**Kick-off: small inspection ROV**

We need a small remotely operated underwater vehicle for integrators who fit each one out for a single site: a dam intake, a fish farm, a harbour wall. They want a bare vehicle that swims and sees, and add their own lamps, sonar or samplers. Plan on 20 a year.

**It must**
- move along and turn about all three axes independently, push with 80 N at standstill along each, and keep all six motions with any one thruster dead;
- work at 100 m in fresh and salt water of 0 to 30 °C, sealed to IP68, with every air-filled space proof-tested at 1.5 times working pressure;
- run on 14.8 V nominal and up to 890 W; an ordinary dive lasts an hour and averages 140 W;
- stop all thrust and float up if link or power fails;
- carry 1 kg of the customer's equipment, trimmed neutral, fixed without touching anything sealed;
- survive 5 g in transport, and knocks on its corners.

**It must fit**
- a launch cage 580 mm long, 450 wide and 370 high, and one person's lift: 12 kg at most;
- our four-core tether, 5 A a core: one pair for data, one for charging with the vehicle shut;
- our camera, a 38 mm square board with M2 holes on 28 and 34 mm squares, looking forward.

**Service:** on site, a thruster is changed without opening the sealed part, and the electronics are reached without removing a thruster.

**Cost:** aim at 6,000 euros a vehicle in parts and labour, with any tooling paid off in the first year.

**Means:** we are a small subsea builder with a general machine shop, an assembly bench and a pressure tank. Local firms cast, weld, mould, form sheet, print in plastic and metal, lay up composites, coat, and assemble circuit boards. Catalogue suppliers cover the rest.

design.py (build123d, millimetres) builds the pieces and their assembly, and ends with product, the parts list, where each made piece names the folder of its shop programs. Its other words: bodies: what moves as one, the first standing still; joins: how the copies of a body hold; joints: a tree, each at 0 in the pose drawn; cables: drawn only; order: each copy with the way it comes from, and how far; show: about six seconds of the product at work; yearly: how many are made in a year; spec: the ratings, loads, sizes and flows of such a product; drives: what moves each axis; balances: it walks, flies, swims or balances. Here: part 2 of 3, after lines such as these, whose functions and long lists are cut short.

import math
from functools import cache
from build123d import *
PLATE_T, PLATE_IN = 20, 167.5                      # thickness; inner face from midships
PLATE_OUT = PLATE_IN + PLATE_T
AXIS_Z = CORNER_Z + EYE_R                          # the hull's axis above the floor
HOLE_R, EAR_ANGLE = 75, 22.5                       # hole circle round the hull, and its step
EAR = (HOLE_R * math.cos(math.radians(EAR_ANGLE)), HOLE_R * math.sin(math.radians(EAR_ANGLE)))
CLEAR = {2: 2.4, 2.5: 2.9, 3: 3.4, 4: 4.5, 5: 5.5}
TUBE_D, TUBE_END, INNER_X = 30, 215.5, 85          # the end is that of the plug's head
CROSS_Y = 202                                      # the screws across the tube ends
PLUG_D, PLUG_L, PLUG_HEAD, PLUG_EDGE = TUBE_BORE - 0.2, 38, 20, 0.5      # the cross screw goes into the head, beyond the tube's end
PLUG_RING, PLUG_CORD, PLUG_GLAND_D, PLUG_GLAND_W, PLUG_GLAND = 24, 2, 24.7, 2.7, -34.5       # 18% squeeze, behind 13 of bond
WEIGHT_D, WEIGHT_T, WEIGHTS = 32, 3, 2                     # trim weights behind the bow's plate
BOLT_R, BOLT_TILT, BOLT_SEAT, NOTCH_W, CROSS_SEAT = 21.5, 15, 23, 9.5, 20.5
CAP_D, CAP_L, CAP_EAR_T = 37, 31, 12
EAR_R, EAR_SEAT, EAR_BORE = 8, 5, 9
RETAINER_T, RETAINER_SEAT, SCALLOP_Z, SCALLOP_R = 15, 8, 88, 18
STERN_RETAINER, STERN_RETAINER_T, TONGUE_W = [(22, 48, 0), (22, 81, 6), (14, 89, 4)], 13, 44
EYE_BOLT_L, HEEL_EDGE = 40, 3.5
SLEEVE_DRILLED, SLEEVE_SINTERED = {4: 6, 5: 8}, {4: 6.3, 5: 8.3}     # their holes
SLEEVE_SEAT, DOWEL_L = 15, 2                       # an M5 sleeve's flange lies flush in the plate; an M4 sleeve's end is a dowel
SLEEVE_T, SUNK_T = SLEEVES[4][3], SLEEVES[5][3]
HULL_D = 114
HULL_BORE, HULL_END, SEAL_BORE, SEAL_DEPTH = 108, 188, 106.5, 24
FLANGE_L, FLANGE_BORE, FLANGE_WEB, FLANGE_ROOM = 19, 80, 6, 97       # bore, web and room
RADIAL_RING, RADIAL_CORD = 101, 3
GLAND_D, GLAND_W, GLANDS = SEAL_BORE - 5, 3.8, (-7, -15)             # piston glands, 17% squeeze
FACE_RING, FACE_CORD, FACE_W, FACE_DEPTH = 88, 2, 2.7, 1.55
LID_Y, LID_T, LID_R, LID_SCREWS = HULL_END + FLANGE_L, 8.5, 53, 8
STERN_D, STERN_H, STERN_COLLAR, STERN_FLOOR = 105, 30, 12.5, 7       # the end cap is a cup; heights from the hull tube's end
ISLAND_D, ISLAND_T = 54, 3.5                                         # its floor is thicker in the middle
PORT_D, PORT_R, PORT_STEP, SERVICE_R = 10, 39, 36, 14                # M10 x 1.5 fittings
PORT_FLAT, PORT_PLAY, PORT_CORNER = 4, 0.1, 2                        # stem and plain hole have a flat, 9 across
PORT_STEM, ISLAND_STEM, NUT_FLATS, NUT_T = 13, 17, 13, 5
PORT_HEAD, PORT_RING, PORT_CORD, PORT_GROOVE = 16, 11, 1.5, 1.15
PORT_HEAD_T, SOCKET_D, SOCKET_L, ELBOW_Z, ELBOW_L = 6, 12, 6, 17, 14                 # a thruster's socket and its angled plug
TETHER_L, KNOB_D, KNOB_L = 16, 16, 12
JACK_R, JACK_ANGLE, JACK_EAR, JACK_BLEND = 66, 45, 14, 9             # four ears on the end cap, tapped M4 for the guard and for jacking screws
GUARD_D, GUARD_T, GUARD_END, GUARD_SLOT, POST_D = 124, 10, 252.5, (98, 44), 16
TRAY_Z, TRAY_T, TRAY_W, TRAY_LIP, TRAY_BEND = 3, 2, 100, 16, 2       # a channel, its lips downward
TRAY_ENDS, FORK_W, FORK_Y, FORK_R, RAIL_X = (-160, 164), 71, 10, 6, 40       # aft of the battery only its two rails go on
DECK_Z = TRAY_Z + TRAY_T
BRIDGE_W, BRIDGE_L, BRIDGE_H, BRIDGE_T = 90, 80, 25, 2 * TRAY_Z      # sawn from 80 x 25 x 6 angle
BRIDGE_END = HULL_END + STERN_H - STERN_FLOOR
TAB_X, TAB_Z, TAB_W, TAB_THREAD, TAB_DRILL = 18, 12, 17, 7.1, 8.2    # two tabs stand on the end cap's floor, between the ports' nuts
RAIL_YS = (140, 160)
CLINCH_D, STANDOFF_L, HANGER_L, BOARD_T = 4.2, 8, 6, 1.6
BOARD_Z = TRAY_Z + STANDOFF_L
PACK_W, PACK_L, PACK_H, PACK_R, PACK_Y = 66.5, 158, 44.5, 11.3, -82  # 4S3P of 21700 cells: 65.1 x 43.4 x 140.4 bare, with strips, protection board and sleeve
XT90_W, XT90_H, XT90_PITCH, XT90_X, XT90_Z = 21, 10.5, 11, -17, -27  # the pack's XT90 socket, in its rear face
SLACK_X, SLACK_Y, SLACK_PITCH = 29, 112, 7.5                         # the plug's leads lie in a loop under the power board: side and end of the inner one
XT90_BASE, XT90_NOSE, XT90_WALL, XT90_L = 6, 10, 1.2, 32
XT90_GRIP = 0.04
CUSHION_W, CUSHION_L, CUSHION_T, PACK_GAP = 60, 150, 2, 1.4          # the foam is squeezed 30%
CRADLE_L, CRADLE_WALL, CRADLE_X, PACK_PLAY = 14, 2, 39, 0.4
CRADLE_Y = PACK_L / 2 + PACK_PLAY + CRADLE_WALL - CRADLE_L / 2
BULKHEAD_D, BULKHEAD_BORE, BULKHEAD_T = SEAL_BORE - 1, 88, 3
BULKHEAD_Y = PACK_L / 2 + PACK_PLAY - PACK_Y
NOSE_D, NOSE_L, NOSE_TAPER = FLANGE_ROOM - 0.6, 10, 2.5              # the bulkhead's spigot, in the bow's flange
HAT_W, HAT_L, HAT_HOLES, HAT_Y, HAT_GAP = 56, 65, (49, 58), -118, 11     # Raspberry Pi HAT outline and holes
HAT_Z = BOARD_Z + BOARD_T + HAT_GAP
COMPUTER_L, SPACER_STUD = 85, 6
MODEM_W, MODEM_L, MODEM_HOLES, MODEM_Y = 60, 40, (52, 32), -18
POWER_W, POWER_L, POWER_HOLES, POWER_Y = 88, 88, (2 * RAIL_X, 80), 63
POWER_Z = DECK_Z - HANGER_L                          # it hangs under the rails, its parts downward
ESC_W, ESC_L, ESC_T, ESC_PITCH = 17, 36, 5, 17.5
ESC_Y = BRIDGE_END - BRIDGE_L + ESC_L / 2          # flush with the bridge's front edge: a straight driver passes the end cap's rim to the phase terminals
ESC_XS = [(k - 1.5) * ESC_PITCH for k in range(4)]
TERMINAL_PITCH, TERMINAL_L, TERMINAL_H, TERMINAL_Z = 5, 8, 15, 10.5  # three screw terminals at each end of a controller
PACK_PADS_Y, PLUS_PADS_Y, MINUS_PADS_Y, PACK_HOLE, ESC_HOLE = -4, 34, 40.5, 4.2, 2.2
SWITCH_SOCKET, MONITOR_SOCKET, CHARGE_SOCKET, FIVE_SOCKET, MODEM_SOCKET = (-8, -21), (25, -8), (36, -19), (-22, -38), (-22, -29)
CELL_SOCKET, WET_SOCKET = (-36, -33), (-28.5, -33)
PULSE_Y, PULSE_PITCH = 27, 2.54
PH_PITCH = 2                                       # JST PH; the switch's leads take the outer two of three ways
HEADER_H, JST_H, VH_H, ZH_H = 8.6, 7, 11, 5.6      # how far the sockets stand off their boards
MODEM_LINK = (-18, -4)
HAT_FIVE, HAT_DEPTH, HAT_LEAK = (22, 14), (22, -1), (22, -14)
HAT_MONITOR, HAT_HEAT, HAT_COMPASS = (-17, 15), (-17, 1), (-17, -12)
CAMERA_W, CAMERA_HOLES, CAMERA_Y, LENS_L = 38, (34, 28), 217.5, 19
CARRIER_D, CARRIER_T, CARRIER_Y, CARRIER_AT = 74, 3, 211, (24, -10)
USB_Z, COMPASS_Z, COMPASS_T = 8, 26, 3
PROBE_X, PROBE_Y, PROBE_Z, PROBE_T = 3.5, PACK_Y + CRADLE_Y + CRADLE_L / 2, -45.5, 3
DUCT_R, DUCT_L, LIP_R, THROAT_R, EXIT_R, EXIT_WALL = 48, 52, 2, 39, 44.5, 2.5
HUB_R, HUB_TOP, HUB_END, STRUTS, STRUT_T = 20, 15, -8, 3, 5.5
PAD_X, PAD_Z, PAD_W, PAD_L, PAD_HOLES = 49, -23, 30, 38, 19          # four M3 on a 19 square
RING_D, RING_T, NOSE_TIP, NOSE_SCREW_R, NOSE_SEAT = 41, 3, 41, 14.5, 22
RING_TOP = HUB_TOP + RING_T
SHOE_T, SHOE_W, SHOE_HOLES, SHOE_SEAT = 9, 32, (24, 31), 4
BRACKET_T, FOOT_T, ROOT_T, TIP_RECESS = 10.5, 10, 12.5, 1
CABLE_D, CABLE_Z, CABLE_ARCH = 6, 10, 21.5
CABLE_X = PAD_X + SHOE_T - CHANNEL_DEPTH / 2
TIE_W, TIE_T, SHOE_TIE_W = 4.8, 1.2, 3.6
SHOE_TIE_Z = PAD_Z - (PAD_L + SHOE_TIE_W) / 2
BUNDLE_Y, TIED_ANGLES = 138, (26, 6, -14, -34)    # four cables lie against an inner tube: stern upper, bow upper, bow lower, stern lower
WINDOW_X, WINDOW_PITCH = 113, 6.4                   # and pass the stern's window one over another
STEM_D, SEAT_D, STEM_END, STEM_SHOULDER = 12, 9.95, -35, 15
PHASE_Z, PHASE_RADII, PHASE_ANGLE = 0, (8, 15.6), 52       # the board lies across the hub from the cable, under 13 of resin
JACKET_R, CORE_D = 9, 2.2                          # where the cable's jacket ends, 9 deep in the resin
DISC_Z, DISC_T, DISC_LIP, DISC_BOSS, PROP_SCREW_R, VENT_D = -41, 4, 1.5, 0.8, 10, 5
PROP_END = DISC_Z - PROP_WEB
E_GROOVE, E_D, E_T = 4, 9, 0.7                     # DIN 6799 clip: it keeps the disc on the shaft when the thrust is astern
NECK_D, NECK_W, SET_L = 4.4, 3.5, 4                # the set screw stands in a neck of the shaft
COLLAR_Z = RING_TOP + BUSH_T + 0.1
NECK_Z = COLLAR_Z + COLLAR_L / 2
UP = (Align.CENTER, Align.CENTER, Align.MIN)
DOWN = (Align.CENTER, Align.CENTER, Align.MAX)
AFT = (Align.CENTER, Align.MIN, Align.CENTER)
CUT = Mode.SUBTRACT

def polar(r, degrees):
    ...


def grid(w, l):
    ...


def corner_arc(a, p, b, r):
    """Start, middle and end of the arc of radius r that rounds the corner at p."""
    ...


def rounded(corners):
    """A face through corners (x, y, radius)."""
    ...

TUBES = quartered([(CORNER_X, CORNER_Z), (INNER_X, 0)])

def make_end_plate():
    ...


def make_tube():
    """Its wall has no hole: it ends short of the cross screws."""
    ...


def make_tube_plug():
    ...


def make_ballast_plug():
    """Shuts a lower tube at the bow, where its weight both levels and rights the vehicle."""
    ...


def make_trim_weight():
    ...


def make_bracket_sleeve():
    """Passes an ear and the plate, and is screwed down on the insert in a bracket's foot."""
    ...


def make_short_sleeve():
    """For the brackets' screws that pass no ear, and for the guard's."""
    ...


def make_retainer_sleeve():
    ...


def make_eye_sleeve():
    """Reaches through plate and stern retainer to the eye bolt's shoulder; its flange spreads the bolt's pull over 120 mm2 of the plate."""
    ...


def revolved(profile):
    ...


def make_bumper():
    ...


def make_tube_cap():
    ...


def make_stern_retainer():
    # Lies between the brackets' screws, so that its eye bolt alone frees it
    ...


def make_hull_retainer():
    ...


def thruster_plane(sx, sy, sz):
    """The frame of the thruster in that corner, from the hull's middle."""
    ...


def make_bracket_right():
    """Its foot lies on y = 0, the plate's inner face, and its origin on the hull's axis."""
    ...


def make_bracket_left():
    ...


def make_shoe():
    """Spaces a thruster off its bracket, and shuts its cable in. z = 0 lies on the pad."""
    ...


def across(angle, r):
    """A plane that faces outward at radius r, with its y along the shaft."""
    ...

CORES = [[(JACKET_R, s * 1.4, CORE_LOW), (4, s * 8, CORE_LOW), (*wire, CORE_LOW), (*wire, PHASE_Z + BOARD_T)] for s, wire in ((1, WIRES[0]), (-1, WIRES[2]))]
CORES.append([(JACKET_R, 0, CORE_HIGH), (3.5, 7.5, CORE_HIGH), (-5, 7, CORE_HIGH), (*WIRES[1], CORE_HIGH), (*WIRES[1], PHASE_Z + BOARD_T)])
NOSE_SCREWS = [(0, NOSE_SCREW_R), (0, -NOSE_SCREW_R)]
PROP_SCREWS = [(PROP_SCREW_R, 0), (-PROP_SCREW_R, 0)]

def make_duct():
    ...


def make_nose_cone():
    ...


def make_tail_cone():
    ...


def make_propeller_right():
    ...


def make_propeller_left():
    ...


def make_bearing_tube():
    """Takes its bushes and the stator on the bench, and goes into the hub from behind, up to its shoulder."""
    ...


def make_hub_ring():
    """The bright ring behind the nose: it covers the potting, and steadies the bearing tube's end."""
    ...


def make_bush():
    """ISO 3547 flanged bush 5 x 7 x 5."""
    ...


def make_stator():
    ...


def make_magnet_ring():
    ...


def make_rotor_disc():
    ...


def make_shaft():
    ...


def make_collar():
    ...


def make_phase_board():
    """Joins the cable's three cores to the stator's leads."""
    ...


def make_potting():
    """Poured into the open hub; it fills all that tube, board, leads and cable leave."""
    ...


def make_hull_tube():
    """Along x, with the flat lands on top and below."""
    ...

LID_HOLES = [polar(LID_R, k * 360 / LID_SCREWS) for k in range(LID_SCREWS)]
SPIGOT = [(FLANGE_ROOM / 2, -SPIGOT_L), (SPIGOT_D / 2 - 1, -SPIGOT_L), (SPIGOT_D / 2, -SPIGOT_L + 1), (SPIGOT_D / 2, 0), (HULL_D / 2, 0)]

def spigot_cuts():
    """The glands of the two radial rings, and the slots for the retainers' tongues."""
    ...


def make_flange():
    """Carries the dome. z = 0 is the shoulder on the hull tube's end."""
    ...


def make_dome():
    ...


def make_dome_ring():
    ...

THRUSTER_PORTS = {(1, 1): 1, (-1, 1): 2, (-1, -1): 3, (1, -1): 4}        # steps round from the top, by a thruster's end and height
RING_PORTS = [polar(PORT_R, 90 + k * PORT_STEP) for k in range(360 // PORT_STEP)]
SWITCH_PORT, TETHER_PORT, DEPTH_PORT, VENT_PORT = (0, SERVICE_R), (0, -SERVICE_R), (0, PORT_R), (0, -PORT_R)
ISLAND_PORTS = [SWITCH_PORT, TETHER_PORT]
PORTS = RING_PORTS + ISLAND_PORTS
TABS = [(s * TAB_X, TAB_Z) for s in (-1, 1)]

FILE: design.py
JACKS = [polar(JACK_R, JACK_ANGLE + 90 * k) for k in range(4)]
FLOOR_Z, ISLAND_Z = STERN_H - STERN_FLOOR, STERN_H + ISLAND_T


def port_place(x, y):
    """A fitting's seat on the end cap. Its x points to the nearer side of the vehicle, and its flat lies opposite."""
    return Pos(x, y, ISLAND_Z if (x, y) in ISLAND_PORTS else STERN_H) * Rot(0, 0, 180 * (x < -PORT_D))


def port_section(play):
    with BuildSketch(mode=Mode.PRIVATE) as section:
        Circle(PORT_D / 2 + play)
        with Locations((-PORT_FLAT - play, 0)):
            Rectangle(PORT_D, PORT_D, align=(Align.MAX, Align.CENTER), mode=CUT)
        fillet(section.vertices().group_by(Axis.X)[0], PORT_CORNER)
    return section.sketch


def eared(d, ear, blend):
    """A disc with an ear round each of the guard's four screws."""
    with BuildSketch(mode=Mode.PRIVATE) as outline:
        Circle(d / 2)
        for turn in (0, 90):
            SlotCenterToCenter(2 * JACK_R, ear, rotation=JACK_ANGLE + turn)
        fillet([v for jack in JACKS for v in outline.vertices().sort_by_distance(jack)[2:4]], blend)
    return outline.sketch


@cache
def make_end_cap():
    # Closes the stern. The fittings' nuts lie inside the cup; z = 0 is the shoulder on the hull tube's end
    r = STERN_D / 2
    with BuildPart() as cap:
        add(revolved([*SPIGOT, (HULL_D / 2, STERN_COLLAR), (r, STERN_COLLAR), (r, STERN_H - 0.5), (r - 0.5, STERN_H), (ISLAND_D / 2, STERN_H),
                      (ISLAND_D / 2, ISLAND_Z - 0.5), (ISLAND_D / 2 - 0.5, ISLAND_Z), (0, ISLAND_Z), (0, FLOOR_Z), (FLANGE_ROOM / 2, FLOOR_Z)]))
        with BuildSketch():
            add(eared(HULL_D, JACK_EAR, JACK_BLEND))
            Circle(r, mode=CUT)
        extrude(amount=STERN_COLLAR)
        add(spigot_cuts(), mode=CUT)
        with BuildSketch(*[port_place(*port) for port in PORTS]):
            add(port_section(PORT_PLAY))
        extrude(amount=FLOOR_Z - ISLAND_Z, mode=CUT)
        with Locations(*[(x, y, STERN_COLLAR) for x, y in JACKS]):
            CounterBoreHole(4 / 2, SLEEVE_DRILLED[4] / 2, DOWEL_L, STERN_COLLAR)
        with Locations(*[Plane((x, y, FLOOR_Z), z_dir=(0, 0, -1)) for x, y in TABS]):
            Hole(4 / 2, TAB_THREAD)
            Hole(3.3 / 2, TAB_DRILL)
    return cap.part


GUARD_Y = HULL_END + STERN_COLLAR


@cache
def make_stern_guard():
    # Stands on the end cap's ears and beyond all its fittings; switch, tether and vent are reached through its slot
    high = GUARD_END - GUARD_Y
    with BuildPart() as guard:
        with BuildSketch(Plane.XY.offset(high)):
            add(eared(GUARD_D, POST_D + 2, POST_D / 4))
            SlotOverall(*GUARD_SLOT, rotation=90, mode=CUT)
        extrude(amount=-GUARD_T)
        fillet(guard.edges().group_by(Axis.Z)[-1], 2)
        with Locations(*JACKS):
            Cylinder(POST_D / 2, high - GUARD_T, align=UP)
        with Locations(*[(x, y, high) for x, y in JACKS]):
            CounterBoreHole(SLEEVE_SINTERED[4] / 2, EAR_BORE / 2, high - PLATE_T)
    return guard.part


def port_fitting(stem, d, length, recess):
    """A head with the groove for its face ring, on an M10 stem whose flat clocks it in the end cap."""
    with BuildPart(mode=Mode.PRIVATE) as fitting:
        Cylinder(PORT_HEAD / 2, PORT_HEAD_T, align=UP)
        extrude(port_section(0), amount=-stem)
        with BuildSketch():
            Circle(PORT_RING / 2 + PORT_CORD + 0.3)
            Circle(PORT_RING / 2 - 0.2, mode=CUT)
        extrude(amount=PORT_GROOVE, mode=CUT)
        with Locations((0, 0, PORT_HEAD_T)):
            Cylinder(d / 2, length, align=UP)
        chamfer(fitting.edges().sort_by(Axis.Z)[-1], 0.8)
        with Locations((0, 0, PORT_HEAD_T + length)):
            Hole(recess / 2, 2)
    return fitting.part


@cache
def make_port_nut():
    with BuildPart() as nut:
        with BuildSketch():
            RegularPolygon(NUT_FLATS / 2, 6, major_radius=False)
            Circle(PORT_D / 2, mode=CUT)
        extrude(amount=NUT_T)
    return nut.part


@cache
def make_thruster_socket():
    return port_fitting(PORT_STEM, SOCKET_D, SOCKET_L, 8)


@cache
def make_thruster_plug():
    """A locking sleeve, and an elbow that is moulded to the thruster's cable; the key points it along x, away from the socket's flat."""
    with BuildPart() as plug:
        with Locations((0, 0, PORT_HEAD_T + 0.5)):
            Cylinder(7.5, SOCKET_L + 1, align=UP)
            Cylinder(6, ELBOW_Z - PORT_HEAD_T + 4.5, align=UP)
        fillet(plug.edges().sort_by(Axis.Z)[-1], 2)
        with Locations((0, 0, ELBOW_Z)):
            Cylinder(4, ELBOW_L, rotation=(0, 90, 0), align=UP)
        Cylinder(SOCKET_D / 2, PORT_HEAD_T + SOCKET_L, align=UP, mode=CUT)
    return plug.part


@cache
def make_tether_socket():
    return port_fitting(ISLAND_STEM, 14, TETHER_L, 10)


@cache
def make_switch():
    """Its knob is round, so that a line cannot turn it, and lies sunk in the guard's slot."""
    with BuildPart() as switch:
        add(port_fitting(ISLAND_STEM, 11, TETHER_L - 2, 3))
        with BuildSketch(Plane.XY.offset(PORT_HEAD_T + TETHER_L)):
            Circle(KNOB_D / 2)
            with PolarLocations(KNOB_D / 2 + 0.6, 12):
                Circle(1.2, mode=CUT)
        extrude(amount=-KNOB_L)
    return switch.part


@cache
def make_vent():
    return port_fitting(PORT_STEM, 13, 9, 4)


@cache
def make_depth_sensor():
    return port_fitting(PORT_STEM, 10, 3, 4)


# ================================================================ tray and electronics, built from the hull's middle
CRADLE_SCREWS = [(x, PACK_Y + y) for x, y in grid(2 * CRADLE_X, 2 * CRADLE_Y)]
RAIL_SCREWS = [(s * RAIL_X, y) for s in (-1, 1) for y in RAIL_YS]
HAT_POSTS = [(x, HAT_Y + y) for x, y in grid(*HAT_HOLES)]
MODEM_POSTS = [(x, MODEM_Y + y) for x, y in grid(*MODEM_HOLES)]
POWER_POSTS = [(x, POWER_Y + y) for x, y in grid(*POWER_HOLES)]
TRAY_HOLES = {CLEAR[3]: CRADLE_SCREWS + RAIL_SCREWS, CLINCH_D: HAT_POSTS + MODEM_POSTS + POWER_POSTS}


@cache
def make_tray():
    w, lip = TRAY_W / 2, TRAY_T - TRAY_LIP
    with BuildPart() as tray:
        with BuildSketch(Plane.XZ.offset(-TRAY_ENDS[1])):
            add(rounded([(w, lip, 0), (w, TRAY_T, TRAY_BEND + TRAY_T), (-w, TRAY_T, TRAY_BEND + TRAY_T), (-w, lip, 0),
                         (TRAY_T - w, lip, 0), (TRAY_T - w, 0, TRAY_BEND), (w - TRAY_T, 0, TRAY_BEND), (w - TRAY_T, lip, 0)]))
        extrude(amount=TRAY_ENDS[1] - TRAY_ENDS[0])
        with BuildSketch():
            with Locations((0, FORK_Y)):
                RectangleRounded(FORK_W, 2 * TRAY_ENDS[1], FORK_R, align=(Align.CENTER, Align.MIN))
            for d, places in TRAY_HOLES.items():
                with Locations(*places):
                    Circle(d / 2)
        extrude(amount=TRAY_T, mode=CUT)
    return tray.part


@cache
def make_heat_bridge():
    """Carries the tray's rails and the controllers, and leads their heat into the end cap. y runs forward from the cap."""
    leg = (Align.CENTER, Align.MIN, Align.MIN)
    with BuildPart() as bridge:
        with Locations((0, 0, -TRAY_Z)):
            Box(BRIDGE_W, BRIDGE_L, BRIDGE_T, align=leg)
            with Locations((-TAB_X, 0), (TAB_X, 0)):
                Box(TAB_W, BRIDGE_T, BRIDGE_H, align=leg)
        with Locations(*[(x, BRIDGE_END - y, TRAY_Z) for x, y in RAIL_SCREWS]):
            Hole(3 / 2)
        with Locations(*[Plane((x, 0, z), z_dir=(0, -1, 0)) for x, z in TABS]):
            Hole(CLEAR[4] / 2, BRIDGE_T)
    return bridge.part


def cradle():
    """Cups one end of the pack against the tray's underside, z = 0. Its end wall faces +y."""
    w, side, floor = CRADLE_WALL, PACK_W / 2 + PACK_PLAY, -PACK_H - PACK_GAP
    with BuildPart(mode=Mode.PRIVATE) as cup:
        with BuildSketch(Plane.XZ):
            add(rounded([(side + w, 0, 0), (-side - w, 0, 0), (-side - w, floor - w, PACK_R + w), (side + w, floor - w, PACK_R + w)]))
            with Locations((0, -4.5)):
                Rectangle(2 * CRADLE_X + 9, 9)
        extrude(amount=CRADLE_L / 2, both=True)
        with BuildSketch(Plane.XZ.offset(w - CRADLE_L / 2)):
            add(rounded([(side, 0, 0), (-side, 0, 0), (-side, floor, PACK_R), (side, floor, PACK_R)]))
        extrude(amount=CRADLE_L, mode=CUT)
        Box(PACK_W - 8, 2 * CRADLE_L, PACK_H - 9, align=DOWN, mode=CUT)
        with Locations((CRADLE_X, 0), (-CRADLE_X, 0)):
            Hole(4 / 2, 7.5)
    return cup.part


@cache
def make_battery_cradle():
    with BuildPart() as rear:
        add(cradle())
        with Locations((0, CRADLE_L / 2, PROBE_Z - TRAY_Z)):        # holds the two leak probes just over the hull's floor
            Box(4 * PROBE_X, CRADLE_WALL, 13, align=(Align.CENTER, Align.MAX, Align.CENTER))
    return rear.part


CARRIER_SCREWS = [(s * CARRIER_AT[0], CARRIER_AT[1]) for s in (-1, 1)]
CAMERA_SCREWS = [(s * CAMERA_HOLES[0] / 2, s * CAMERA_HOLES[0] / 2) for s in (-1, 1)]


@cache
def make_front_bulkhead():
    """Cups the pack's front end, and finds the bow's flange with a tapered spigot. z runs forward from the pack."""
    reach, r = CARRIER_Y - BULKHEAD_Y, NOSE_D / 2
    with BuildPart() as ring:
        Cylinder(BULKHEAD_D / 2, BULKHEAD_T, align=UP)
        chamfer(ring.edges().filter_by(GeomType.CIRCLE), 1)
        add(revolved([(0, 0), (r, 0), (r, NOSE_L), (r - NOSE_TAPER, NOSE_L + 2 * NOSE_TAPER), (0, NOSE_L + 2 * NOSE_TAPER)]))
        Hole(BULKHEAD_BORE / 2)
        with Locations((0, CARRIER_AT[1], 0)):
            Box(BULKHEAD_BORE, 12, NOSE_L, align=UP)
        add(Plane((0, TRAY_Z, CRADLE_WALL - CRADLE_L / 2), x_dir=(-1, 0, 0), z_dir=(0, 1, 0)) * cradle())
        with Locations(*CARRIER_SCREWS):                    # two posts reach through the flange to the camera
            Cone(6, 4.5, reach, align=UP)
        with Locations(*[(x, y, reach) for x, y in CARRIER_SCREWS]):
            Hole(4 / 2, 8)
    return ring.part


@cache
def make_camera_carrier():
    high = CAMERA_Y - CARRIER_Y
    with BuildPart() as carrier:
        Cylinder(CARRIER_D / 2, CARRIER_T, align=UP)
        with GridLocations(CAMERA_HOLES[0], CAMERA_HOLES[0], 2, 2):
            Cylinder(3.2, high, align=UP)
        with Locations(*[(x, y, high) for x, y in CAMERA_SCREWS]):
            Hole(3 / 2)                                     # for M2 inserts
        with Locations(*[(x, y, high) for x, y in CARRIER_SCREWS]):
            Hole(CLEAR[3] / 2)
        with Locations((0, USB_Z)):
            Box(14, 9, CARRIER_T, align=UP, mode=CUT)
    return carrier.part


@cache
def make_camera():
    with BuildPart() as camera:
        with BuildSketch():
            Rectangle(CAMERA_W, CAMERA_W)
            for pitch in CAMERA_HOLES:
                with GridLocations(pitch, pitch, 2, 2):
                    Circle(1.1, mode=CUT)
        extrude(amount=BOARD_T)
        Box(16, 16, 6, align=UP)                            # M12 lens holder
        Cylinder(7, 13, align=UP)
        Cylinder(5, LENS_L, align=UP)
        with Locations((0, 0, LENS_L)):
            Hole(2.5, 1)
        with Locations((0, USB_Z)):
            Box(10, 4, 4, align=DOWN)
        with Locations((3, 14), (14, -7)):
            Box(5, 5, BOARD_T + 1, align=UP)
        with Locations((4, -13.5), (-5, 13), (13, 4)):      # groups of chip parts
            with GridLocations(2, 2.5, 3, 2):
                Box(0.8, 1.6, BOARD_T + 0.5, align=UP)
    return camera.part


@cache
def make_battery():
    with BuildPart() as pack:
        with BuildSketch(Plane.XZ):
            with Locations((0, -PACK_H / 2)):
                RectangleRounded(PACK_W, PACK_H, PACK_R)
        extrude(amount=PACK_L / 2, both=True)
        with Locations((XT90_X, PACK_L / 2, XT90_Z - TRAY_Z + PACK_GAP)):
            Box(XT90_W, XT90_BASE, XT90_H, align=AFT)
            Box(XT90_W - 2 * XT90_WALL, XT90_BASE + XT90_NOSE, XT90_H - 2 * XT90_WALL, align=AFT)
    return pack.part


@cache
def make_battery_plug():
    """XT90, with the sheath over its solder cups."""
    with BuildPart() as plug:
        Box(XT90_W, XT90_L, XT90_H, align=AFT)
        Box(XT90_W - 2 * XT90_WALL - XT90_GRIP, XT90_NOSE, XT90_H - 2 * XT90_WALL - XT90_GRIP, align=AFT, mode=CUT)
    return plug.part


@cache
def make_battery_cushion():
    with BuildPart() as cushion:
        with BuildSketch():
            RectangleRounded(CUSHION_W, CUSHION_L, 3)
        extrude(amount=CUSHION_T)
    return cushion.part


def circuit_board(w, l, holes, d):
    with BuildPart(mode=Mode.PRIVATE) as board:
        with BuildSketch():
            RectangleRounded(w, l, 3)
            with GridLocations(*holes, 2, 2):
                Circle(d / 2, mode=CUT)
        extrude(amount=BOARD_T)
    return board.part


ESCS = [(x, s) for s in (1, -1) for x in ESC_XS]           # on the bridge, and under it
# The board hangs face down, so its x runs against the vehicle's. Each pair is minus, plus.
PACK_PADS = [(s * XT90_PITCH / 2, PACK_PADS_Y) for s in (-1, 1)]
ESC_PADS = [[(-x - s * TERMINAL_PITCH, MINUS_PADS_Y), (s * TERMINAL_PITCH - x, PLUS_PADS_Y)] for x, s in ESCS]


@cache
def make_power_board():
    with BuildPart() as board:
        add(circuit_board(POWER_W, POWER_L, POWER_HOLES, 3.2))
        with Locations(*PACK_PADS):
            Hole(PACK_HOLE / 2)
        with Locations(*[pad for pair in ESC_PADS for pad in pair]):
            Hole(ESC_HOLE / 2)
    return board.part


@cache
def make_control_board():
    return circuit_board(HAT_W, HAT_L, HAT_HOLES, 2.7)


JACKS_Y = COMPUTER_L - HAT_L / 2 + 2


@cache
def make_computer():
    with BuildPart() as computer:
        with BuildSketch():
            with Locations((0, (COMPUTER_L - HAT_L) / 2)):
                RectangleRounded(HAT_W, COMPUTER_L, 3)
            with GridLocations(*HAT_HOLES, 2, 2):
                Circle(1.35, mode=CUT)
        extrude(amount=BOARD_T)
        with Locations((0, 0, BOARD_T)):
            with Locations((-18, JACKS_Y - 10.5)):
                Box(16, 21, 13.5, align=UP)                 # Ethernet
            with Locations((1, JACKS_Y - 8.5), (19, JACKS_Y - 8.5)):
                Box(14, 17, 15.5, align=UP)                 # USB
            with Locations((-HAT_HOLES[0] / 2, 0)):
                Box(5, 51, 2.4, align=UP)                   # 40-pin header
            with Locations((-3, -3)):
                Box(15, 15, 6, align=UP)                    # processor under its sink
            with Locations((-3, 13)):
                Box(15, 10, 1.2, align=UP)
    return computer.part


@cache
def make_modem():
    with BuildPart() as modem:
        add(circuit_board(MODEM_W, MODEM_L, MODEM_HOLES, 3.2))
        with Locations((0, 0, BOARD_T)):
            with Locations(MODEM_LINK):
                Box(10, 5, JST_H, align=UP)                 # four-pin Ethernet plug, from above
            with Locations((10, -6)):
                Box(20, 24, 6, align=UP)
            with Locations((-6, 15), (12, 15)):
                Box(10, 8, 9, align=UP)                     # tether and supply plugs
    return modem.part


@cache
def make_speed_controller():
    with BuildPart() as esc:
        Box(ESC_W, ESC_L, ESC_T, align=UP)                  # its heat plate lies on z = 0
        with GridLocations(0, ESC_L - TERMINAL_L, 1, 2):
            Box(3 * TERMINAL_PITCH, TERMINAL_L, TERMINAL_H, align=UP)
        with Locations((0, 0, TERMINAL_H)):
            with GridLocations(TERMINAL_PITCH, ESC_L - TERMINAL_L, 3, 2):
                Hole(1.8, 1.5)
        Cylinder(4, TERMINAL_H, align=UP)
    return esc.part


@cache
def make_compass():
    with BuildPart() as compass:
        Box(14, 12, COMPASS_T, align=UP)
    return compass.part


@cache
def make_leak_probe():
    with BuildPart() as probe:
        Box(6, 12, PROBE_T, align=UP)
    return probe.part


# ================================================================ standard parts
HEADS = {2: (3.8, 1.5), 2.5: (4.5, 2), 3: (5.5, 2.5), 4: (7, 3), 5: (8.5, 4)}      # ISO 4762: head, key


@cache
def make_screw(d, length):
    head, key = HEADS[d]
    with BuildPart() as screw:
        add(revolved([(0, -length), (0.38 * d, -length), (d / 2, 0.12 * d - length), (d / 2, 0), (head / 2, 0), (head / 2, 0.9 * d), (head / 2 - 0.08 * d, d), (0, d)]))
        with BuildSketch(Plane.XY.offset(d)):
            RegularPolygon(key / 2, 6, major_radius=False)
        extrude(amount=-0.55 * d, mode=CUT)
    return screw.part


@cache
def make_set_screw():
    with BuildPart() as screw:
        add(revolved([(0, -SET_L), (1.15, -SET_L), (1.5, 0.36 - SET_L), (1.5, 0), (0, 0)]))
        with BuildSketch():
            RegularPolygon(1.5 / 2, 6, major_radius=False)
        extrude(amount=-1.2, mode=CUT)
    return screw.part


@cache
def make_e_clip():
    with BuildPart() as clip:
        with BuildSketch():
            Circle(E_D / 2)
            Circle(E_GROOVE / 2, mode=CUT)
            Rectangle(E_D, 3.34, align=(Align.MIN, Align.CENTER), mode=CUT)
        extrude(amount=E_T)
    return clip.part


@cache
def make_lock_nut():
    with BuildPart() as nut:
        with BuildSketch():
            RegularPolygon(8 / 2, 6, major_radius=False)
        extrude(amount=4.7)
        add(revolved([(0, 4.7), (3.75, 4.7), (3.2, 6.2), (0, 6.2)]))
        Cylinder(5 / 2, 20, mode=CUT)
    return nut.part


@cache
def make_insert(d, length):
    with BuildPart() as insert:
        Cylinder((d + 1) / 2, length, align=DOWN)
        Cylinder(d / 2, length, align=DOWN, mode=CUT)
    return insert.part


@cache
def make_standoff(d, length):
    with BuildPart() as standoff:
        Cylinder(CLINCH_D / 2, length, align=UP)
        Cylinder(d / 2, length, align=UP, mode=CUT)
    return standoff.part


@cache
def make_spacer(d, length, flats):
    """Hexagon spacer with a stud below and a thread above."""
    with BuildPart() as spacer:
        with BuildSketch():
            RegularPolygon(flats / 2, 6, major_radius=False)
        extrude(amount=length)
        Cylinder(d / 2, SPACER_STUD, align=DOWN)
        with Locations((0, 0, length)):
            Hole(d / 2, 8)
    return spacer.part


@cache
def make_eye_bolt():
    with BuildPart() as bolt:
        Cylinder(5 / 2, EYE_BOLT_L, align=DOWN)
        Cone(6.5, 4, 4.5, align=UP)
        with Locations(Plane.XZ * Pos(0, 11.5)):
            Torus(8, 2.2)
    return bolt.part


TIED = [polar((TUBE_D + CABLE_D) / 2 + 0.3, angle) for angle in TIED_ANGLES]       # from the tube's axis


def tie_round(rounds, width):
    """A tie round circles (place, diameter), with its head under the first; z runs along them."""
    with BuildPart(mode=Mode.PRIVATE) as tie:
        with BuildSketch():
            for grow, mode in ((TIE_T, Mode.ADD), (0, CUT)):
                circles = [Pos(at) * Circle(d / 2 + grow, mode=Mode.PRIVATE) for at, d in rounds]
                if len(circles) > 1:
                    make_hull([edge for circle in circles for edge in circle.edges()], mode=mode)
                else:
                    add(circles[0], mode=mode)
            with Locations(Rot(0, 0, -20) * Pos(0, -rounds[0][1] / 2 - 0.5)):
                Rectangle(1.2 * width, width, align=(Align.CENTER, Align.MAX))
        extrude(amount=width / 2, both=True)
    return tie.part


@cache
def make_cable_tie():
    return tie_round([((0, 0), TUBE_D)] + [(at, CABLE_D) for at in TIED[2:]], TIE_W)


@cache
def make_bundle_tie():
    return tie_round([((0, 0), TUBE_D)] + [(at, CABLE_D) for at in TIED], TIE_W)


@cache
def make_shoe_tie():
    return tie_round([((0, 0), CABLE_D)], SHOE_TIE_W)


@cache
def make_o_ring(bore, cord):
    with BuildPart() as ring:
        Torus((bore + cord) / 2, cord / 2)
    return ring.part


# ================================================================ places
HULL = Pos(0, 0, AXIS_Z)
ENDS = (-1, 1)                                             # bow, stern
CORNERS = [(sx, sy, sz) for sy in ENDS for sx, sz in ((1, 1), (-1, 1), (-1, -1), (1, -1))]
THRUSTERS = [HULL * thruster_plane(*corner).location for corner in CORNERS]
RIGHT_HAND = [sx * sy * sz > 0 for sx, sy, sz in CORNERS]
FLIP = Rot(180, 0, 0)


def facing(sy, y, x=0, z=0, turn=0):
    """A place at that end whose z points outward; turn: of its x from the vehicle's x toward the vehicle's z."""
    return HULL * Plane((x, sy * y, z), x_dir=(math.cos(math.radians(turn)), 0, math.sin(math.radians(turn))), z_dir=(0, sy, 0)).location


def upright(sy, y):
    return facing(sy, y, turn=0 if sy < 0 else 180)


def outboard(x, z):
    """The way in which the heads of a tube's cross screws face: outward on the inner tubes, a little upward on the others."""
    tilt = BOLT_TILT if z else 0
    return tilt if x * (z or 1) > 0 else 180 - tilt


def bracket_place(sx, sy, sz):
    return HULL * Plane((0, sy * PLATE_IN, 0), x_dir=(sy * sz, 0, 0), z_dir=(0, 0, sz)).location


def on_thrusters(*places):
    return [thruster * place for thruster in THRUSTERS for place in places]


def on_pad(x, y=0, z=0):
    return across(0, x).location * Pos(y, PAD_Z + z)


def on_deck(places, z):
    return [HULL * Pos(x, y, z) for x, y in places]


def socket_place(sx, sy, sz):
    """A thruster's port in the end cap; its x points to that thruster's side."""
    return STERN * port_place(*RING_PORTS[sx * THRUSTER_PORTS[sy, sz]])


def on_tubes(y):
    return [facing(-sx, -sx * y, sx * INNER_X, turn=90 - 90 * sx) for sx in ENDS]


TUBE_ENDS = [(sy, x, z) for x, z in TUBES for sy in ENDS]
PLUGS = [facing(sy, TUBE_END, x, z, outboard(x, z)) for sy, x, z in TUBE_ENDS]
BALLASTED = [sy < 0 and z < 0 for sy, x, z in TUBE_ENDS]
BUMPERS = [facing(sy, PLATE_OUT, x, z, outboard(x, z)) for sy, x, z in TUBE_ENDS if z]

CAPS = [facing(sy, PLATE_OUT, x, z, outboard(x, z)) for sy, x, z in TUBE_ENDS if not z]
RETAINERS = [upright(sy, PLATE_OUT) * Rot(0, 0, turn) for sy in ENDS for turn in (0, 180)]
EARS = [(sy, sx * x, sz * z) for sx, sy, sz in CORNERS for x, z in (EAR, EAR[::-1])]
BOW, STERN = upright(-1, LID_Y), upright(1, HULL_END)
SOCKETS = [socket_place(*corner) for corner in CORNERS]
FITTINGS = [STERN * port_place(*port) for port in (TETHER_PORT, SWITCH_PORT, DEPTH_PORT, VENT_PORT)]
GUARD = upright(1, GUARD_Y)
GUARD_SEATS = [GUARD * Pos(x, y, PLATE_T + SLEEVE_T) for x, y in JACKS]
BARE = [sy > 0 and abs(z) > abs(x) for sy, x, z in EARS]   # beside the stern's retainers a bracket's sleeve bears on the plate
NUT_SEATS = [-PLATE_T - (k == 1) * WEIGHTS * WEIGHT_T for k in range(len(RETAINERS))]
CARRIER, CAMERA = upright(-1, CARRIER_Y), upright(-1, CAMERA_Y)
OVER = Rot(0, 180, 0)

# Each copy's place, by piece.
AT = {
    "End plate": [upright(sy, PLATE_IN) for sy in ENDS],
    "Tube": [facing(1, 0, x, z, outboard(x, z)) for x, z in TUBES],
    "Tube plug": [at for at, heavy in zip(PLUGS, BALLASTED) if not heavy],
    "Ballast plug": [at for at, heavy in zip(PLUGS, BALLASTED) if heavy],
    "Plug ring": [at * Pos(0, 0, PLUG_GLAND) for at in PLUGS],
    "Bumper": BUMPERS,
    "Bumper bolt": [b * Pos(0, s * BOLT_R, BOLT_SEAT) for b in BUMPERS for s in (-1, 1)],
    "Bumper screw": [b * Pos(CROSS_SEAT, 0, CROSS_Y - PLATE_OUT) * Rot(0, 90, 0) for b in BUMPERS],
    "Tube cap": CAPS,
    "Cap screw": [c * Pos(CAP_D / 2, 0, CROSS_Y - PLATE_OUT) * Rot(0, 90, 0) for c in CAPS],
    "Hull retainer": RETAINERS[:2],
    "Stern retainer": RETAINERS[2:],
    "Eye bolt": [r * Pos(0, HOLE_R, STERN_RETAINER_T) for r in RETAINERS[2:]],
    "Trim weight": [RETAINERS[1] * Pos(0, HOLE_R, -PLATE_T - k * WEIGHT_T) * FLIP for k in range(WEIGHTS)],
    "Lock nut": [b * Pos(0, s * BOLT_R, -PLATE_T) * FLIP for b in BUMPERS for s in (-1, 1)] + [r * Pos(0, HOLE_R, z) * FLIP for r, z in zip(RETAINERS, NUT_SEATS)],
    "Bracket right": [bracket_place(*c) for c, right in zip(CORNERS, RIGHT_HAND) if right],
    "Bracket left": [bracket_place(*c) for c, right in zip(CORNERS, RIGHT_HAND) if not right],
    "Bracket insert": [facing(sy, PLATE_IN - DOWEL_L, x, z) for sy, x, z in EARS],
    "Bracket screw": [facing(sy, PLATE_OUT + EAR_SEAT + SLEEVE_T, x, z) for (sy, x, z), bare in zip(EARS, BARE) if not bare],
    "Short bracket screw": [facing(sy, PLATE_OUT + SLEEVE_T, x, z) for (sy, x, z), bare in zip(EARS, BARE) if bare],
    "Retainer sleeve": [r * Pos(0, HOLE_R, -PLATE_T) * FLIP for r in RETAINERS[:2]],
    "Eye sleeve": [r * Pos(0, HOLE_R, -PLATE_T) * FLIP for r in RETAINERS[2:]],
    "Shoe": on_thrusters(on_pad(PAD_X)),
    "Shoe screw": on_thrusters(*[on_pad(PAD_X + SHOE_T + BRACKET_T, y, z) for y, z in grid(*SHOE_HOLES)]),
    "Shoe tie": on_thrusters(Pos(CABLE_X, 0, SHOE_TIE_Z)),
    "Pad screw": on_thrusters(*[on_pad(PAD_X + SHOE_SEAT, y, z) for y, z in grid(PAD_HOLES, PAD_HOLES)]),
    "Duct insert": on_thrusters(*[on_pad(PAD_X, y, z) for y, z in grid(PAD_HOLES, PAD_HOLES)], *[Pos(x, y, HUB_TOP) for x, y in NOSE_SCREWS]),
    "Propeller right": [t for t, right in zip(THRUSTERS, RIGHT_HAND) if right],
    "Propeller left": [t for t, right in zip(THRUSTERS, RIGHT_HAND) if not right],
    "Propeller screw": on_thrusters(*[Pos(x, y, PROP_END) * FLIP for x, y in PROP_SCREWS]),
    "Nose screw": on_thrusters(*[Pos(x, y, NOSE_SEAT) for x, y in NOSE_SCREWS]),
    "Bush": on_thrusters(Pos(0, 0, RING_TOP), Pos(0, 0, STEM_END) * FLIP),
    "Collar": on_thrusters(Pos(0, 0, COLLAR_Z)),
    "Set screw": on_thrusters(Pos(NECK_D / 2 + SET_L, 0, NECK_Z) * Rot(0, 90, 0)),
    "Phase board": on_thrusters(Pos(0, 0, PHASE_Z)),
    "Radial ring": [upright(sy, HULL_END + z) for sy in ENDS for z in GLANDS],
    "Lid screw": [BOW * Pos(x, y, LID_T) for x, y in LID_HOLES],
    "Port nut": [STERN * Pos(x, y, FLOOR_Z) * FLIP for x, y in PORTS],
    "Port ring": [f * Pos(0, 0, PORT_GROOVE / 2) for f in SOCKETS + FITTINGS],
    "Bridge screw": [upright(1, BRIDGE_END - BRIDGE_T) * Pos(x, y) * FLIP for x, y in TABS],
    "Tray insert": on_deck(CRADLE_SCREWS, TRAY_Z) + [CARRIER * Pos(x, y) for x, y in CARRIER_SCREWS],
    "Tray screw": on_deck(CRADLE_SCREWS + RAIL_SCREWS, DECK_Z) + [CARRIER * Pos(x, y, CARRIER_T) for x, y in CARRIER_SCREWS],
    "Board screw": on_deck(MODEM_POSTS, BOARD_Z + BOARD_T) + [at * OVER for at in on_deck(POWER_POSTS, POWER_Z - BOARD_T)],
    "Camera insert": [CAMERA * Pos(x, y) for x, y in CAMERA_SCREWS],
    "Camera screw": [CAMERA * Pos(x, y, BOARD_T) for x, y in CAMERA_SCREWS],
    "Speed controller": [HULL * Pos(x, ESC_Y, s * TRAY_Z) * Rot(0, 90 - 90 * s, 0) for x, s in ESCS],
}

if __name__ == "__main__":
    assembly = Compound(children=[
        *[at * make_end_plate() for at in AT["End plate"]],  # End plate
        *[at * make_tube() for at in AT["Tube"]],  # Tube
        *[at * make_tube_plug() for at in AT["Tube plug"]],  # Tube plug
        *[at * make_ballast_plug() for at in AT["Ballast plug"]],  # Ballast plug
        *[at * make_o_ring(PLUG_RING, PLUG_CORD) for at in AT["Plug ring"]],  # Plug ring
        *[at * make_bumper() for at in AT["Bumper"]],  # Bumper
        *[at * make_screw(5, 50) for at in AT["Bumper bolt"]],  # Bumper bolt
        *[at * make_screw(5, 25) for at in AT["Bumper screw"]],  # Bumper screw
        *[at * make_tube_cap() for at in AT["Tube cap"]],  # Tube cap
        *[at * make_screw(5, 25) for at in AT["Cap screw"]],  # Cap screw
        *[at * make_hull_retainer() for at in AT["Hull retainer"]],  # Hull retainer
        RETAINERS[0] * Pos(0, HOLE_R, RETAINER_SEAT) * make_screw(5, 35),  # Retainer bolt-1
        RETAINERS[1] * Pos(0, HOLE_R, RETAINER_SEAT) * make_screw(5, 50),  # Trim bolt-1
        *[at * make_trim_weight() for at in AT["Trim weight"]],  # Trim weight
        *[at * make_stern_retainer() for at in AT["Stern retainer"]],  # Stern retainer
        *[at * make_eye_bolt() for at in AT["Eye bolt"]],  # Eye bolt
        *[at * make_retainer_sleeve() for at in AT["Retainer sleeve"]],  # Retainer sleeve
        *[at * make_eye_sleeve() for at in AT["Eye sleeve"]],  # Eye sleeve
        *[at * make_lock_nut() for at in AT["Lock nut"]],  # Lock nut
        *[at * make_bracket_right() for at in AT["Bracket right"]],  # Bracket right
        *[at * make_bracket_left() for at in AT["Bracket left"]],  # Bracket left
        *[at * make_insert(4, 7) for at in AT["Bracket insert"]],  # Bracket insert
        *[at * make_bracket_sleeve() for at in AT["Bracket screw"]],  # Bracket sleeve
        *[at * make_screw(4, 35) for at in AT["Bracket screw"]],  # Bracket screw
        *[at * make_short_sleeve() for at in AT["Short bracket screw"] + GUARD_SEATS],  # Short sleeve
        *[at * make_screw(4, 30) for at in AT["Short bracket screw"]],  # Short bracket screw
        *[at * make_shoe() for at in AT["Shoe"]],  # Shoe
        *[at * make_screw(3, 18) for at in AT["Shoe screw"]],  # Shoe screw
        *[at * make_screw(3, 10) for at in AT["Pad screw"]],  # Pad screw
        *[at * make_duct() for at in THRUSTERS],  # Duct
        *[at * make_insert(3, 5) for at in AT["Duct insert"]],  # Duct insert
        *[at * make_bearing_tube() for at in THRUSTERS],  # Bearing tube
        *[at * make_bush() for at in AT["Bush"]],  # Bush
        *[at * make_stator() for at in THRUSTERS],  # Stator
        *[at * make_phase_board() for at in AT["Phase board"]],  # Phase board
        *[at * make_potting() for at in THRUSTERS],  # Potting
        *[at * make_hub_ring() for at in on_thrusters(Pos(0, 0, HUB_TOP))],  # Hub ring
        *[at * make_magnet_ring() for at in THRUSTERS],  # Magnet ring
        *[at * make_rotor_disc() for at in THRUSTERS],  # Rotor disc
        *[at * make_shaft() for at in THRUSTERS],  # Shaft
        *[at * make_e_clip() for at in on_thrusters(Pos(0, 0, DISC_Z - E_T))],  # Shaft clip
        *[at * make_collar() for at in AT["Collar"]],  # Collar
        *[at * make_set_screw() for at in AT["Set screw"]],  # Set screw
        *[at * make_propeller_right() for at in AT["Propeller right"]],  # Propeller right
        *[at * make_propeller_left() for at in AT["Propeller left"]],  # Propeller left
        *[at * make_screw(3, 8) for at in AT["Propeller screw"]],  # Propeller screw
        *[at * make_nose_cone() for at in THRUSTERS],  # Nose cone
        *[at * make_screw(3, 12) for at in AT["Nose screw"]],  # Nose screw
        *[at * make_tail_cone() for at in THRUSTERS],  # Tail cone
        *[at * make_thruster_plug() for at in SOCKETS],  # Thruster plug
        *[at * make_shoe_tie() for at in AT["Shoe tie"]],  # Shoe tie
        *[at * make_cable_tie() for at in on_tubes(0)],  # Cable tie
        *[at * make_bundle_tie() for at in on_tubes(BUNDLE_Y)],  # Bundle tie
        HULL * Rot(0, 0, 90) * make_hull_tube(),  # Hull tube-1
        upright(-1, HULL_END) * make_flange(),  # Flange-1
        *[at * make_o_ring(RADIAL_RING, RADIAL_CORD) for at in AT["Radial ring"]],  # Radial ring
        BOW * Pos(0, 0, -FACE_DEPTH / 2) * make_o_ring(FACE_RING, FACE_CORD),  # Face ring-1
        BOW * make_dome(),  # Dome-1
        BOW * make_dome_ring(),  # Dome ring-1
        STERN * make_end_cap(),  # End cap-1
        *[at * make_screw(3, 14) for at in AT["Lid screw"]],  # Lid screw
        FITTINGS[0] * make_tether_socket(),  # Tether socket-1
        FITTINGS[1] * make_switch(),  # Switch-1
        FITTINGS[2] * make_depth_sensor(),  # Depth sensor-1
        FITTINGS[3] * make_vent(),  # Vent-1
        *[at * make_thruster_socket() for at in SOCKETS],  # Thruster socket
        *[at * make_o_ring(PORT_RING, PORT_CORD) for at in AT["Port ring"]],  # Port ring
        *[at * make_port_nut() for at in AT["Port nut"]],  # Port nut
        GUARD * make_stern_guard(),  # Stern guard-1
        *[at * make_screw(4, 30) for at in GUARD_SEATS],  # Guard screw
        HULL * Pos(0, BRIDGE_END, 0) * Rot(0, 0, 180) * make_heat_bridge(),  # Heat bridge-1
        *[at * make_screw(4, 12) for at in AT["Bridge screw"]],  # Bridge screw
        upright(-1, BULKHEAD_Y) * make_front_bulkhead(),  # Front bulkhead-1
        HULL * Pos(0, 0, TRAY_Z) * make_tray(),  # Tray-1
        *[at * make_insert(3, 5) for at in AT["Tray insert"]],  # Tray insert
        *[at * make_screw(3, 8) for at in AT["Tray screw"]],  # Tray screw
        HULL * Pos(0, PACK_Y, TRAY_Z - CUSHION_T) * make_battery_cushion(),  # Battery cushion-1
        HULL * Pos(0, PACK_Y, TRAY_Z - PACK_GAP) * make_battery(),  # Battery-1
        HULL * Pos(XT90_X, PACK_Y + PACK_L / 2 + XT90_BASE, XT90_Z) * make_battery_plug(),  # Battery plug-1
        HULL * Pos(0, PACK_Y + CRADLE_Y, TRAY_Z) * make_battery_cradle(),  # Battery cradle-1
        *[at * make_standoff(3, STANDOFF_L) for at in on_deck(MODEM_POSTS, TRAY_Z)],  # Board standoff
        *[at * OVER * make_standoff(3, HANGER_L) for at in on_deck(POWER_POSTS, DECK_Z)],  # Power standoff
        *[at * make_screw(3, 6) for at in AT["Board screw"]],  # Board screw
        *[at * make_standoff(2.5, STANDOFF_L) for at in on_deck(HAT_POSTS, TRAY_Z)],  # Computer standoff
        *[at * make_spacer(2.5, HAT_GAP, 5) for at in on_deck(HAT_POSTS, BOARD_Z + BOARD_T)],  # Computer spacer
        *[at * make_screw(2.5, 6) for at in on_deck(HAT_POSTS, HAT_Z + BOARD_T)],  # Computer screw
        HULL * Pos(0, HAT_Y, BOARD_Z) * make_computer(),  # Computer-1
        HULL * Pos(0, HAT_Y, HAT_Z) * make_control_board(),  # Control board-1
        HULL * Pos(0, MODEM_Y, BOARD_Z) * make_modem(),  # Modem-1
        HULL * Pos(0, POWER_Y, POWER_Z) * OVER * make_power_board(),  # Power board-1
        *[at * make_speed_controller() for at in AT["Speed controller"]],  # Speed controller
        *[facing(1, PROBE_Y, s * PROBE_X, PROBE_Z) * make_leak_probe() for s in (1, -1)],  # Leak probe
        CARRIER * make_camera_carrier(),  # Camera carrier-1
        CARRIER * Pos(0, COMPASS_Z) * FLIP * make_compass(),  # Compass-1
        CAMERA * make_camera(),  # Camera-1
        *[at * make_insert(2, 4) for at in AT["Camera insert"]],  # Camera insert
        *[at * make_screw(2, 6) for at in AT["Camera screw"]],  # Camera screw
    ])


# ================================================================ cables
def lead(d, finish, corners):
    """A cable along corners given from the hull's middle, bent at a little over three diameters."""
    points = [Vector(p) + Vector(0, 0, AXIS_Z) for p in corners]
    through = [(points[0], points[1] - points[0])]
    for a, p, b in zip(points, points[1:], points[2:]):
        into, out = (p - a).normalized(), (b - p).normalized()
        through += [(p, into)] if into == out else zip(corner_arc(a, p, b, 3.1 * d), (into, into + out, out))
    through.append((points[-1], points[-1] - points[-2]))
    return {"d": d, "finish": finish, "through": [["frame", [round(v, 2) for v in p], [round(v, 3) for v in way.normalized()]] for p, way in through]}


def tied(k, y):
    return INNER_X + TIED[k][0], y, TIED[k][1]


# The ways of the four cables of one side up to the bundle's tie, by end and height; the stern's two turn back against the tube
CABLE_WAYS = {(-1, 1): [(105, -92, 8), tied(2, -20), tied(2, 50), tied(1, 105)],
              (-1, -1): [(100, -95, -16), tied(3, -20), tied(3, 50), tied(2, 105)],
              (1, 1): [tied(0, 102)],
              (1, -1): [tied(3, 102)]}


def thruster_cable(sx, sy, sz):
    """From the hub over the lip, through the shoe, along the inner tube and through the stern's window to its plug."""
    frame, n = thruster_plane(sx, sy, sz), THRUSTER_PORTS[sy, sz]
    way = [frame.from_local_coords(p) for p in ((JACKET_R, 0, CABLE_Z), (HUB_R + 3.5, 0, CABLE_Z), (CABLE_X, 0, CABLE_ARCH), (CABLE_X, 0, SHOE_TIE_Z), (CABLE_X, 0, 4 * sy - DUCT_L))]
    high, (elbow, ahead) = (2.5 - n) * WINDOW_PITCH, [(socket_place(sx, sy, sz) * Pos(x, 0, ELBOW_Z)).position - HULL.position for x in (ELBOW_L, 2 * ELBOW_L)]
    way += [(sx * x, y, z) for x, y, z in [*CABLE_WAYS[sy, sz], tied(n - 1, BUNDLE_Y + 8), (WINDOW_X, PLATE_IN - 1, high), (WINDOW_X, elbow.Y, high)]]
    return lead(CABLE_D, "black rubber", way + [ahead, elbow])


def socket_lead(sx, sy, sz):
    """From a thruster's socket to its controller's terminals."""
    (x, z), stem, esc = polar(PORT_R, 90 - THRUSTER_PORTS[sy, sz] * PORT_STEP), HULL_END + STERN_H - PORT_STEM, ESC_Y + ESC_L / 2
    esc_x, esc_z = ESC_XS[3 if sy < 0 else 2], sz * (TRAY_Z + TERMINAL_Z)
    return lead(5, "grey rubber", [(sx * x, stem, z), (sx * x, stem - 10, z), (sx * esc_x, esc + 10, esc_z), (sx * esc_x, esc, esc_z)])


def hub_cores():
    return [lead(CORE_D, "white rubber", [thruster_plane(*corner).from_local_coords(p) for p in core]) for corner in CORNERS for core in CORES]


def inner_cables():
    esc, hat, stem, pack = ESC_Y - ESC_L / 2, HAT_Z + BOARD_T, HULL_END + ISLAND_Z - ISLAND_STEM, PACK_Y + PACK_L / 2
    under, gap = POWER_Z - BOARD_T, (FORK_Y + POWER_Y - POWER_L / 2) / 2        # the power board's lower face; the way up between it and the deck
    on_power = lambda at, z=POWER_Z + JST_H: (-at[0], POWER_Y + at[1], z)
    on_hat = lambda at, z=hat + JST_H: (at[0], HAT_Y + at[1], z)
    down_to = lambda at, z: [on_hat(at, z), on_hat(at)]
    cables = []
    for k, (x, s) in enumerate(ESCS):
        z, face = s * (TRAY_Z + TERMINAL_Z), POWER_Z if s > 0 else under
        for side, y, colour in ((x - s * TERMINAL_PITCH, POWER_Y + PLUS_PADS_Y, "red rubber"), (x + s * TERMINAL_PITCH, POWER_Y + MINUS_PADS_Y, "black rubber")):
            cables.append(lead(3.4, colour, [(side, esc, z), (side, y, z), (side, y, face)]))
        pin, up, high = ((2 * (k % 4) + (s > 0) - 3.5) * PULSE_PITCH, PULSE_Y), esc - 12 + 5 * s, 28 + 2 * s
        cables.append(lead(1.6, "white rubber", [(x, esc, z), (x, up, z), (x, up, high), (x, 90, high), (pin[0], 10, 42), on_hat(pin, 42), on_hat(pin, hat + HEADER_H)]))
    for s, colour in ((-1, "red rubber"), (1, "black rubber")):
        x, pad, outer = XT90_X - s * XT90_PITCH / 2, (s * XT90_PITCH / 2, POWER_Y + PACK_PADS_Y), SLACK_PITCH * (s > 0)
        loop = [(x, pack + XT90_BASE + XT90_L), (x, SLACK_Y + outer), (SLACK_X + outer, SLACK_Y + outer), (SLACK_X + outer, pad[1] + 21 - outer), pad]
        cables.append(lead(6.5, colour, [*[(*at, XT90_Z) for at in loop], (*pad, under)]))
        x, y, z = on_power(SWITCH_SOCKET)
        s *= PH_PITCH
        cables.append(lead(1.6, colour, [(s, stem, SERVICE_R), (s, 196, SERVICE_R), (s, 180, 24), (s, 135, 24), (s, 110, 20), (x + s, y + 20, 16), (x + s, y, 16), (x + s, y, z)]))
    board, jacks, modem, link = BOARD_Z + BOARD_T, HAT_Y + JACKS_Y, MODEM_Y + 15, (MODEM_LINK[0], MODEM_Y + MODEM_LINK[1])
    return cables + [
        lead(2, "grey rubber", [(0, HULL_END + STERN_H - PORT_STEM, PORT_R), (0, 150, PORT_R), (12, 100, 44), (14, 40, 46), (14, -95, 46), *down_to(HAT_DEPTH, 44)]),
        lead(1.6, "yellow rubber", [(PROBE_X, PROBE_Y + PROBE_T, PROBE_Z), (PROBE_X, 8, PROBE_Z), (29, gap, -36), (29, gap, 32), (31, -110, 36), *down_to(HAT_LEAK, 40)]),
        lead(1.6, "yellow rubber", [(-PROBE_X, PROBE_Y + PROBE_T, PROBE_Z), (-PROBE_X, 24, PROBE_Z), (16, 29, PROBE_Z), on_power(WET_SOCKET, -32), on_power(WET_SOCKET, under - JST_H)]),
        lead(1.6, "green rubber", [(26, pack, -22), (26, 3, -22), (36, 11, -22), on_power(CELL_SOCKET, -22), on_power(CELL_SOCKET, under - JST_H)]),
        lead(1.6, "green rubber", [(-24, pack, -12), (-24, gap, -12), (-24, gap, 32), (-26, -100, 38), on_hat(HAT_HEAT, 40), on_hat(HAT_HEAT, hat + ZH_H)]),
        lead(2.5, "grey rubber", [on_power(MONITOR_SOCKET), on_power(MONITOR_SOCKET, 22), (-24, 15, 39), (-22, -60, 43), *down_to(HAT_MONITOR, 43)]),
        lead(2, "grey rubber", [(0, COMPASS_T - CARRIER_Y, COMPASS_Z), (0, -190, COMPASS_Z), (-12, -158, 38), *down_to(HAT_COMPASS, 40)]),
        lead(3, "red rubber", [on_power(FIVE_SOCKET), on_power(FIVE_SOCKET, 32), (24, -20, 40), *down_to(HAT_FIVE, 42)]),
        lead(2, "red rubber", [on_power(MODEM_SOCKET), on_power(MODEM_SOCKET, 16), (14, 22, 29), (12, modem, 30), (12, modem, board + 9)]),
        lead(3, "yellow rubber", [(2, stem, -SERVICE_R), (2, 196, -SERVICE_R), (2, 175, -27), (6, 135, -42), (4, gap + 2, -40), (4, gap + 2, 33), (-6, modem, 33), (-6, modem, board + 9)]),
        lead(3.5, "red rubber", [(-2, stem, -SERVICE_R), (-2, 196, -SERVICE_R), (-2, 175, -27), (-34, 130, -28), on_power(CHARGE_SOCKET, -28), on_power(CHARGE_SOCKET, under - VH_H)]),
        lead(3, "blue rubber", [(-18, jacks, board + 7), (-18, jacks + 22, board + 7), (-18, jacks + 22, 39), (*link, 39), (*link, board + JST_H)]),
        lead(3, "black rubber", [(0, 4 - CAMERA_Y, USB_Z), (0, -196, USB_Z), (34, -178, 16), (39, -140, 20), (39, jacks + 18, 20), (19, jacks + 18, 20), (19, jacks, 20)])]


# ================================================================ order of assembly
def named(piece, *numbers):
    return [f"{piece}-{n}" for n in numbers]


def share(piece, k, each):
    """The k-th set of so many copies."""
    return named(piece, *range(k * each + 1, (k + 1) * each + 1))


def put(copies, way=None, travel=0):
    step = {"put": [copies] if isinstance(copies, str) else copies}
    return step if way is None else {**step, "from": [round(v, 5) for v in Vector(way).normalized()], "travel": travel}


def group(name, steps, way, travel):
    return [{"group": name, "steps": steps}, put("@" + name, way, travel)]


def axis_of(place):
    return Plane(place).z_dir


def either(yes, no, choices, k):
    """The copy at the k-th of some places that take one of two pieces."""
    return f"{yes if choices[k] else no}-{choices[:k + 1].count(choices[k])}"


def handed(piece, k):
    return either(piece + " right", piece + " left", RIGHT_HAND, k)


def plug_at(k):
    return either("Ballast plug", "Tube plug", BALLASTED, k)


def stretched(rings):
    return {"put": rings, "in_place": "opened"}


def rotor(k):
    return [f"{piece}-{k + 1}" for piece in ("Rotor disc", "Shaft", "Shaft clip", "Magnet ring", "Collar", "Set screw")] + [handed("Propeller", k)] + share("Propeller screw", k, 2)


def thruster_steps(k):
    (sx, sy, sz), n = CORNERS[k], k + 1
    frame = thruster_plane(sx, sy, sz)
    nose, pad, inserts, bushes = frame.z_dir, frame.x_dir, share("Duct insert", k, 6), share("Bush", k, 2)
    screws = [either("Short bracket screw", "Bracket screw", BARE, 2 * k + j) for j in (0, 1)]
    sleeves = [either("Short sleeve", "Bracket sleeve", BARE, 2 * k + j) for j in (0, 1)]
    return [{"group": f"thruster {n}", "steps": [
        put(f"Duct-{n}"), put(inserts[:4], pad, 10), put(inserts[4:], nose, 10),
        *group(f"motor {n}", [put(f"Bearing tube-{n}"), put(bushes[0], nose, 8), put(f"Stator-{n}", -nose, 45), put(bushes[1], -nose, 8)], -nose, 75),
        put(f"Phase board-{n}", nose, 20), {"put": [f"Potting-{n}"], "in_place": "poured"}, put(f"Hub ring-{n}", nose, 8),       # soldered and poured while the hub is open
        *group(f"rotor {n}", [put(f"Rotor disc-{n}"), put(f"Shaft-{n}", nose, 12), put(f"Shaft clip-{n}", -pad, 8), put(f"Magnet ring-{n}", nose, 70),
                              put(handed("Propeller", k), -nose, 36), put(share("Propeller screw", k, 2), -nose, 20)], -nose, 80),
        put(f"Collar-{n}", nose, 10), put(f"Set screw-{n}", pad, 8), put(f"Nose cone-{n}", nose, 12), put(share("Nose screw", k, 2), nose, 30),
        put(f"Tail cone-{n}", -nose, 60), put(f"Shoe-{n}", pad, 5), put(share("Pad screw", k, 4), pad, 18),
        *group(f"bracket {n}", [put(handed("Bracket", k)), put(share("Bracket insert", k, 2), (0, sy, 0), 12)], pad, 20),
        put(share("Shoe screw", k, 4), pad, 22), {"put": [f"Shoe tie-{n}"], "in_place": "tied"}]},
        put(f"@thruster {n}", (-0.35 * sx, 0, sz), 190), put(sleeves, (0, sy, 0), 45), put(screws, (0, sy, 0), 45), put(f"Thruster plug-{n}", (0, 1, 0), 35)]


def frame_steps():
    steps = [put("End plate-2")]
    for k in range(len(TUBES)):
        plugs = [step for j, sy in enumerate(ENDS, 2 * k) for step in group(f"plug {j + 1}", [put(plug_at(j)), stretched([f"Plug ring-{j + 1}"])], (0, sy, 0), PLUG_L)]
        steps += group(f"tube {k + 1}", [put(f"Tube-{k + 1}"), *plugs], (0, -1, 0), 55)
    steps += [put("Hull tube-1", (0, -1, 0), 55), put("End plate-1", (0, -1, 0), 55)]
    for k, at in enumerate(BUMPERS):
        out = axis_of(at)
        steps += [put(f"Bumper-{k + 1}", out, 32), put(f"Bumper screw-{k + 1}", Plane(at).x_dir, 48), put(share("Bumper bolt", k, 2), out, 65), put(share("Lock nut", k, 2), -out, 10)]
    for k, at in enumerate(CAPS):
        steps += [put(f"Tube cap-{k + 1}", axis_of(at), 32), put(f"Cap screw-{k + 1}", Plane(at).x_dir, 34)]
    return steps
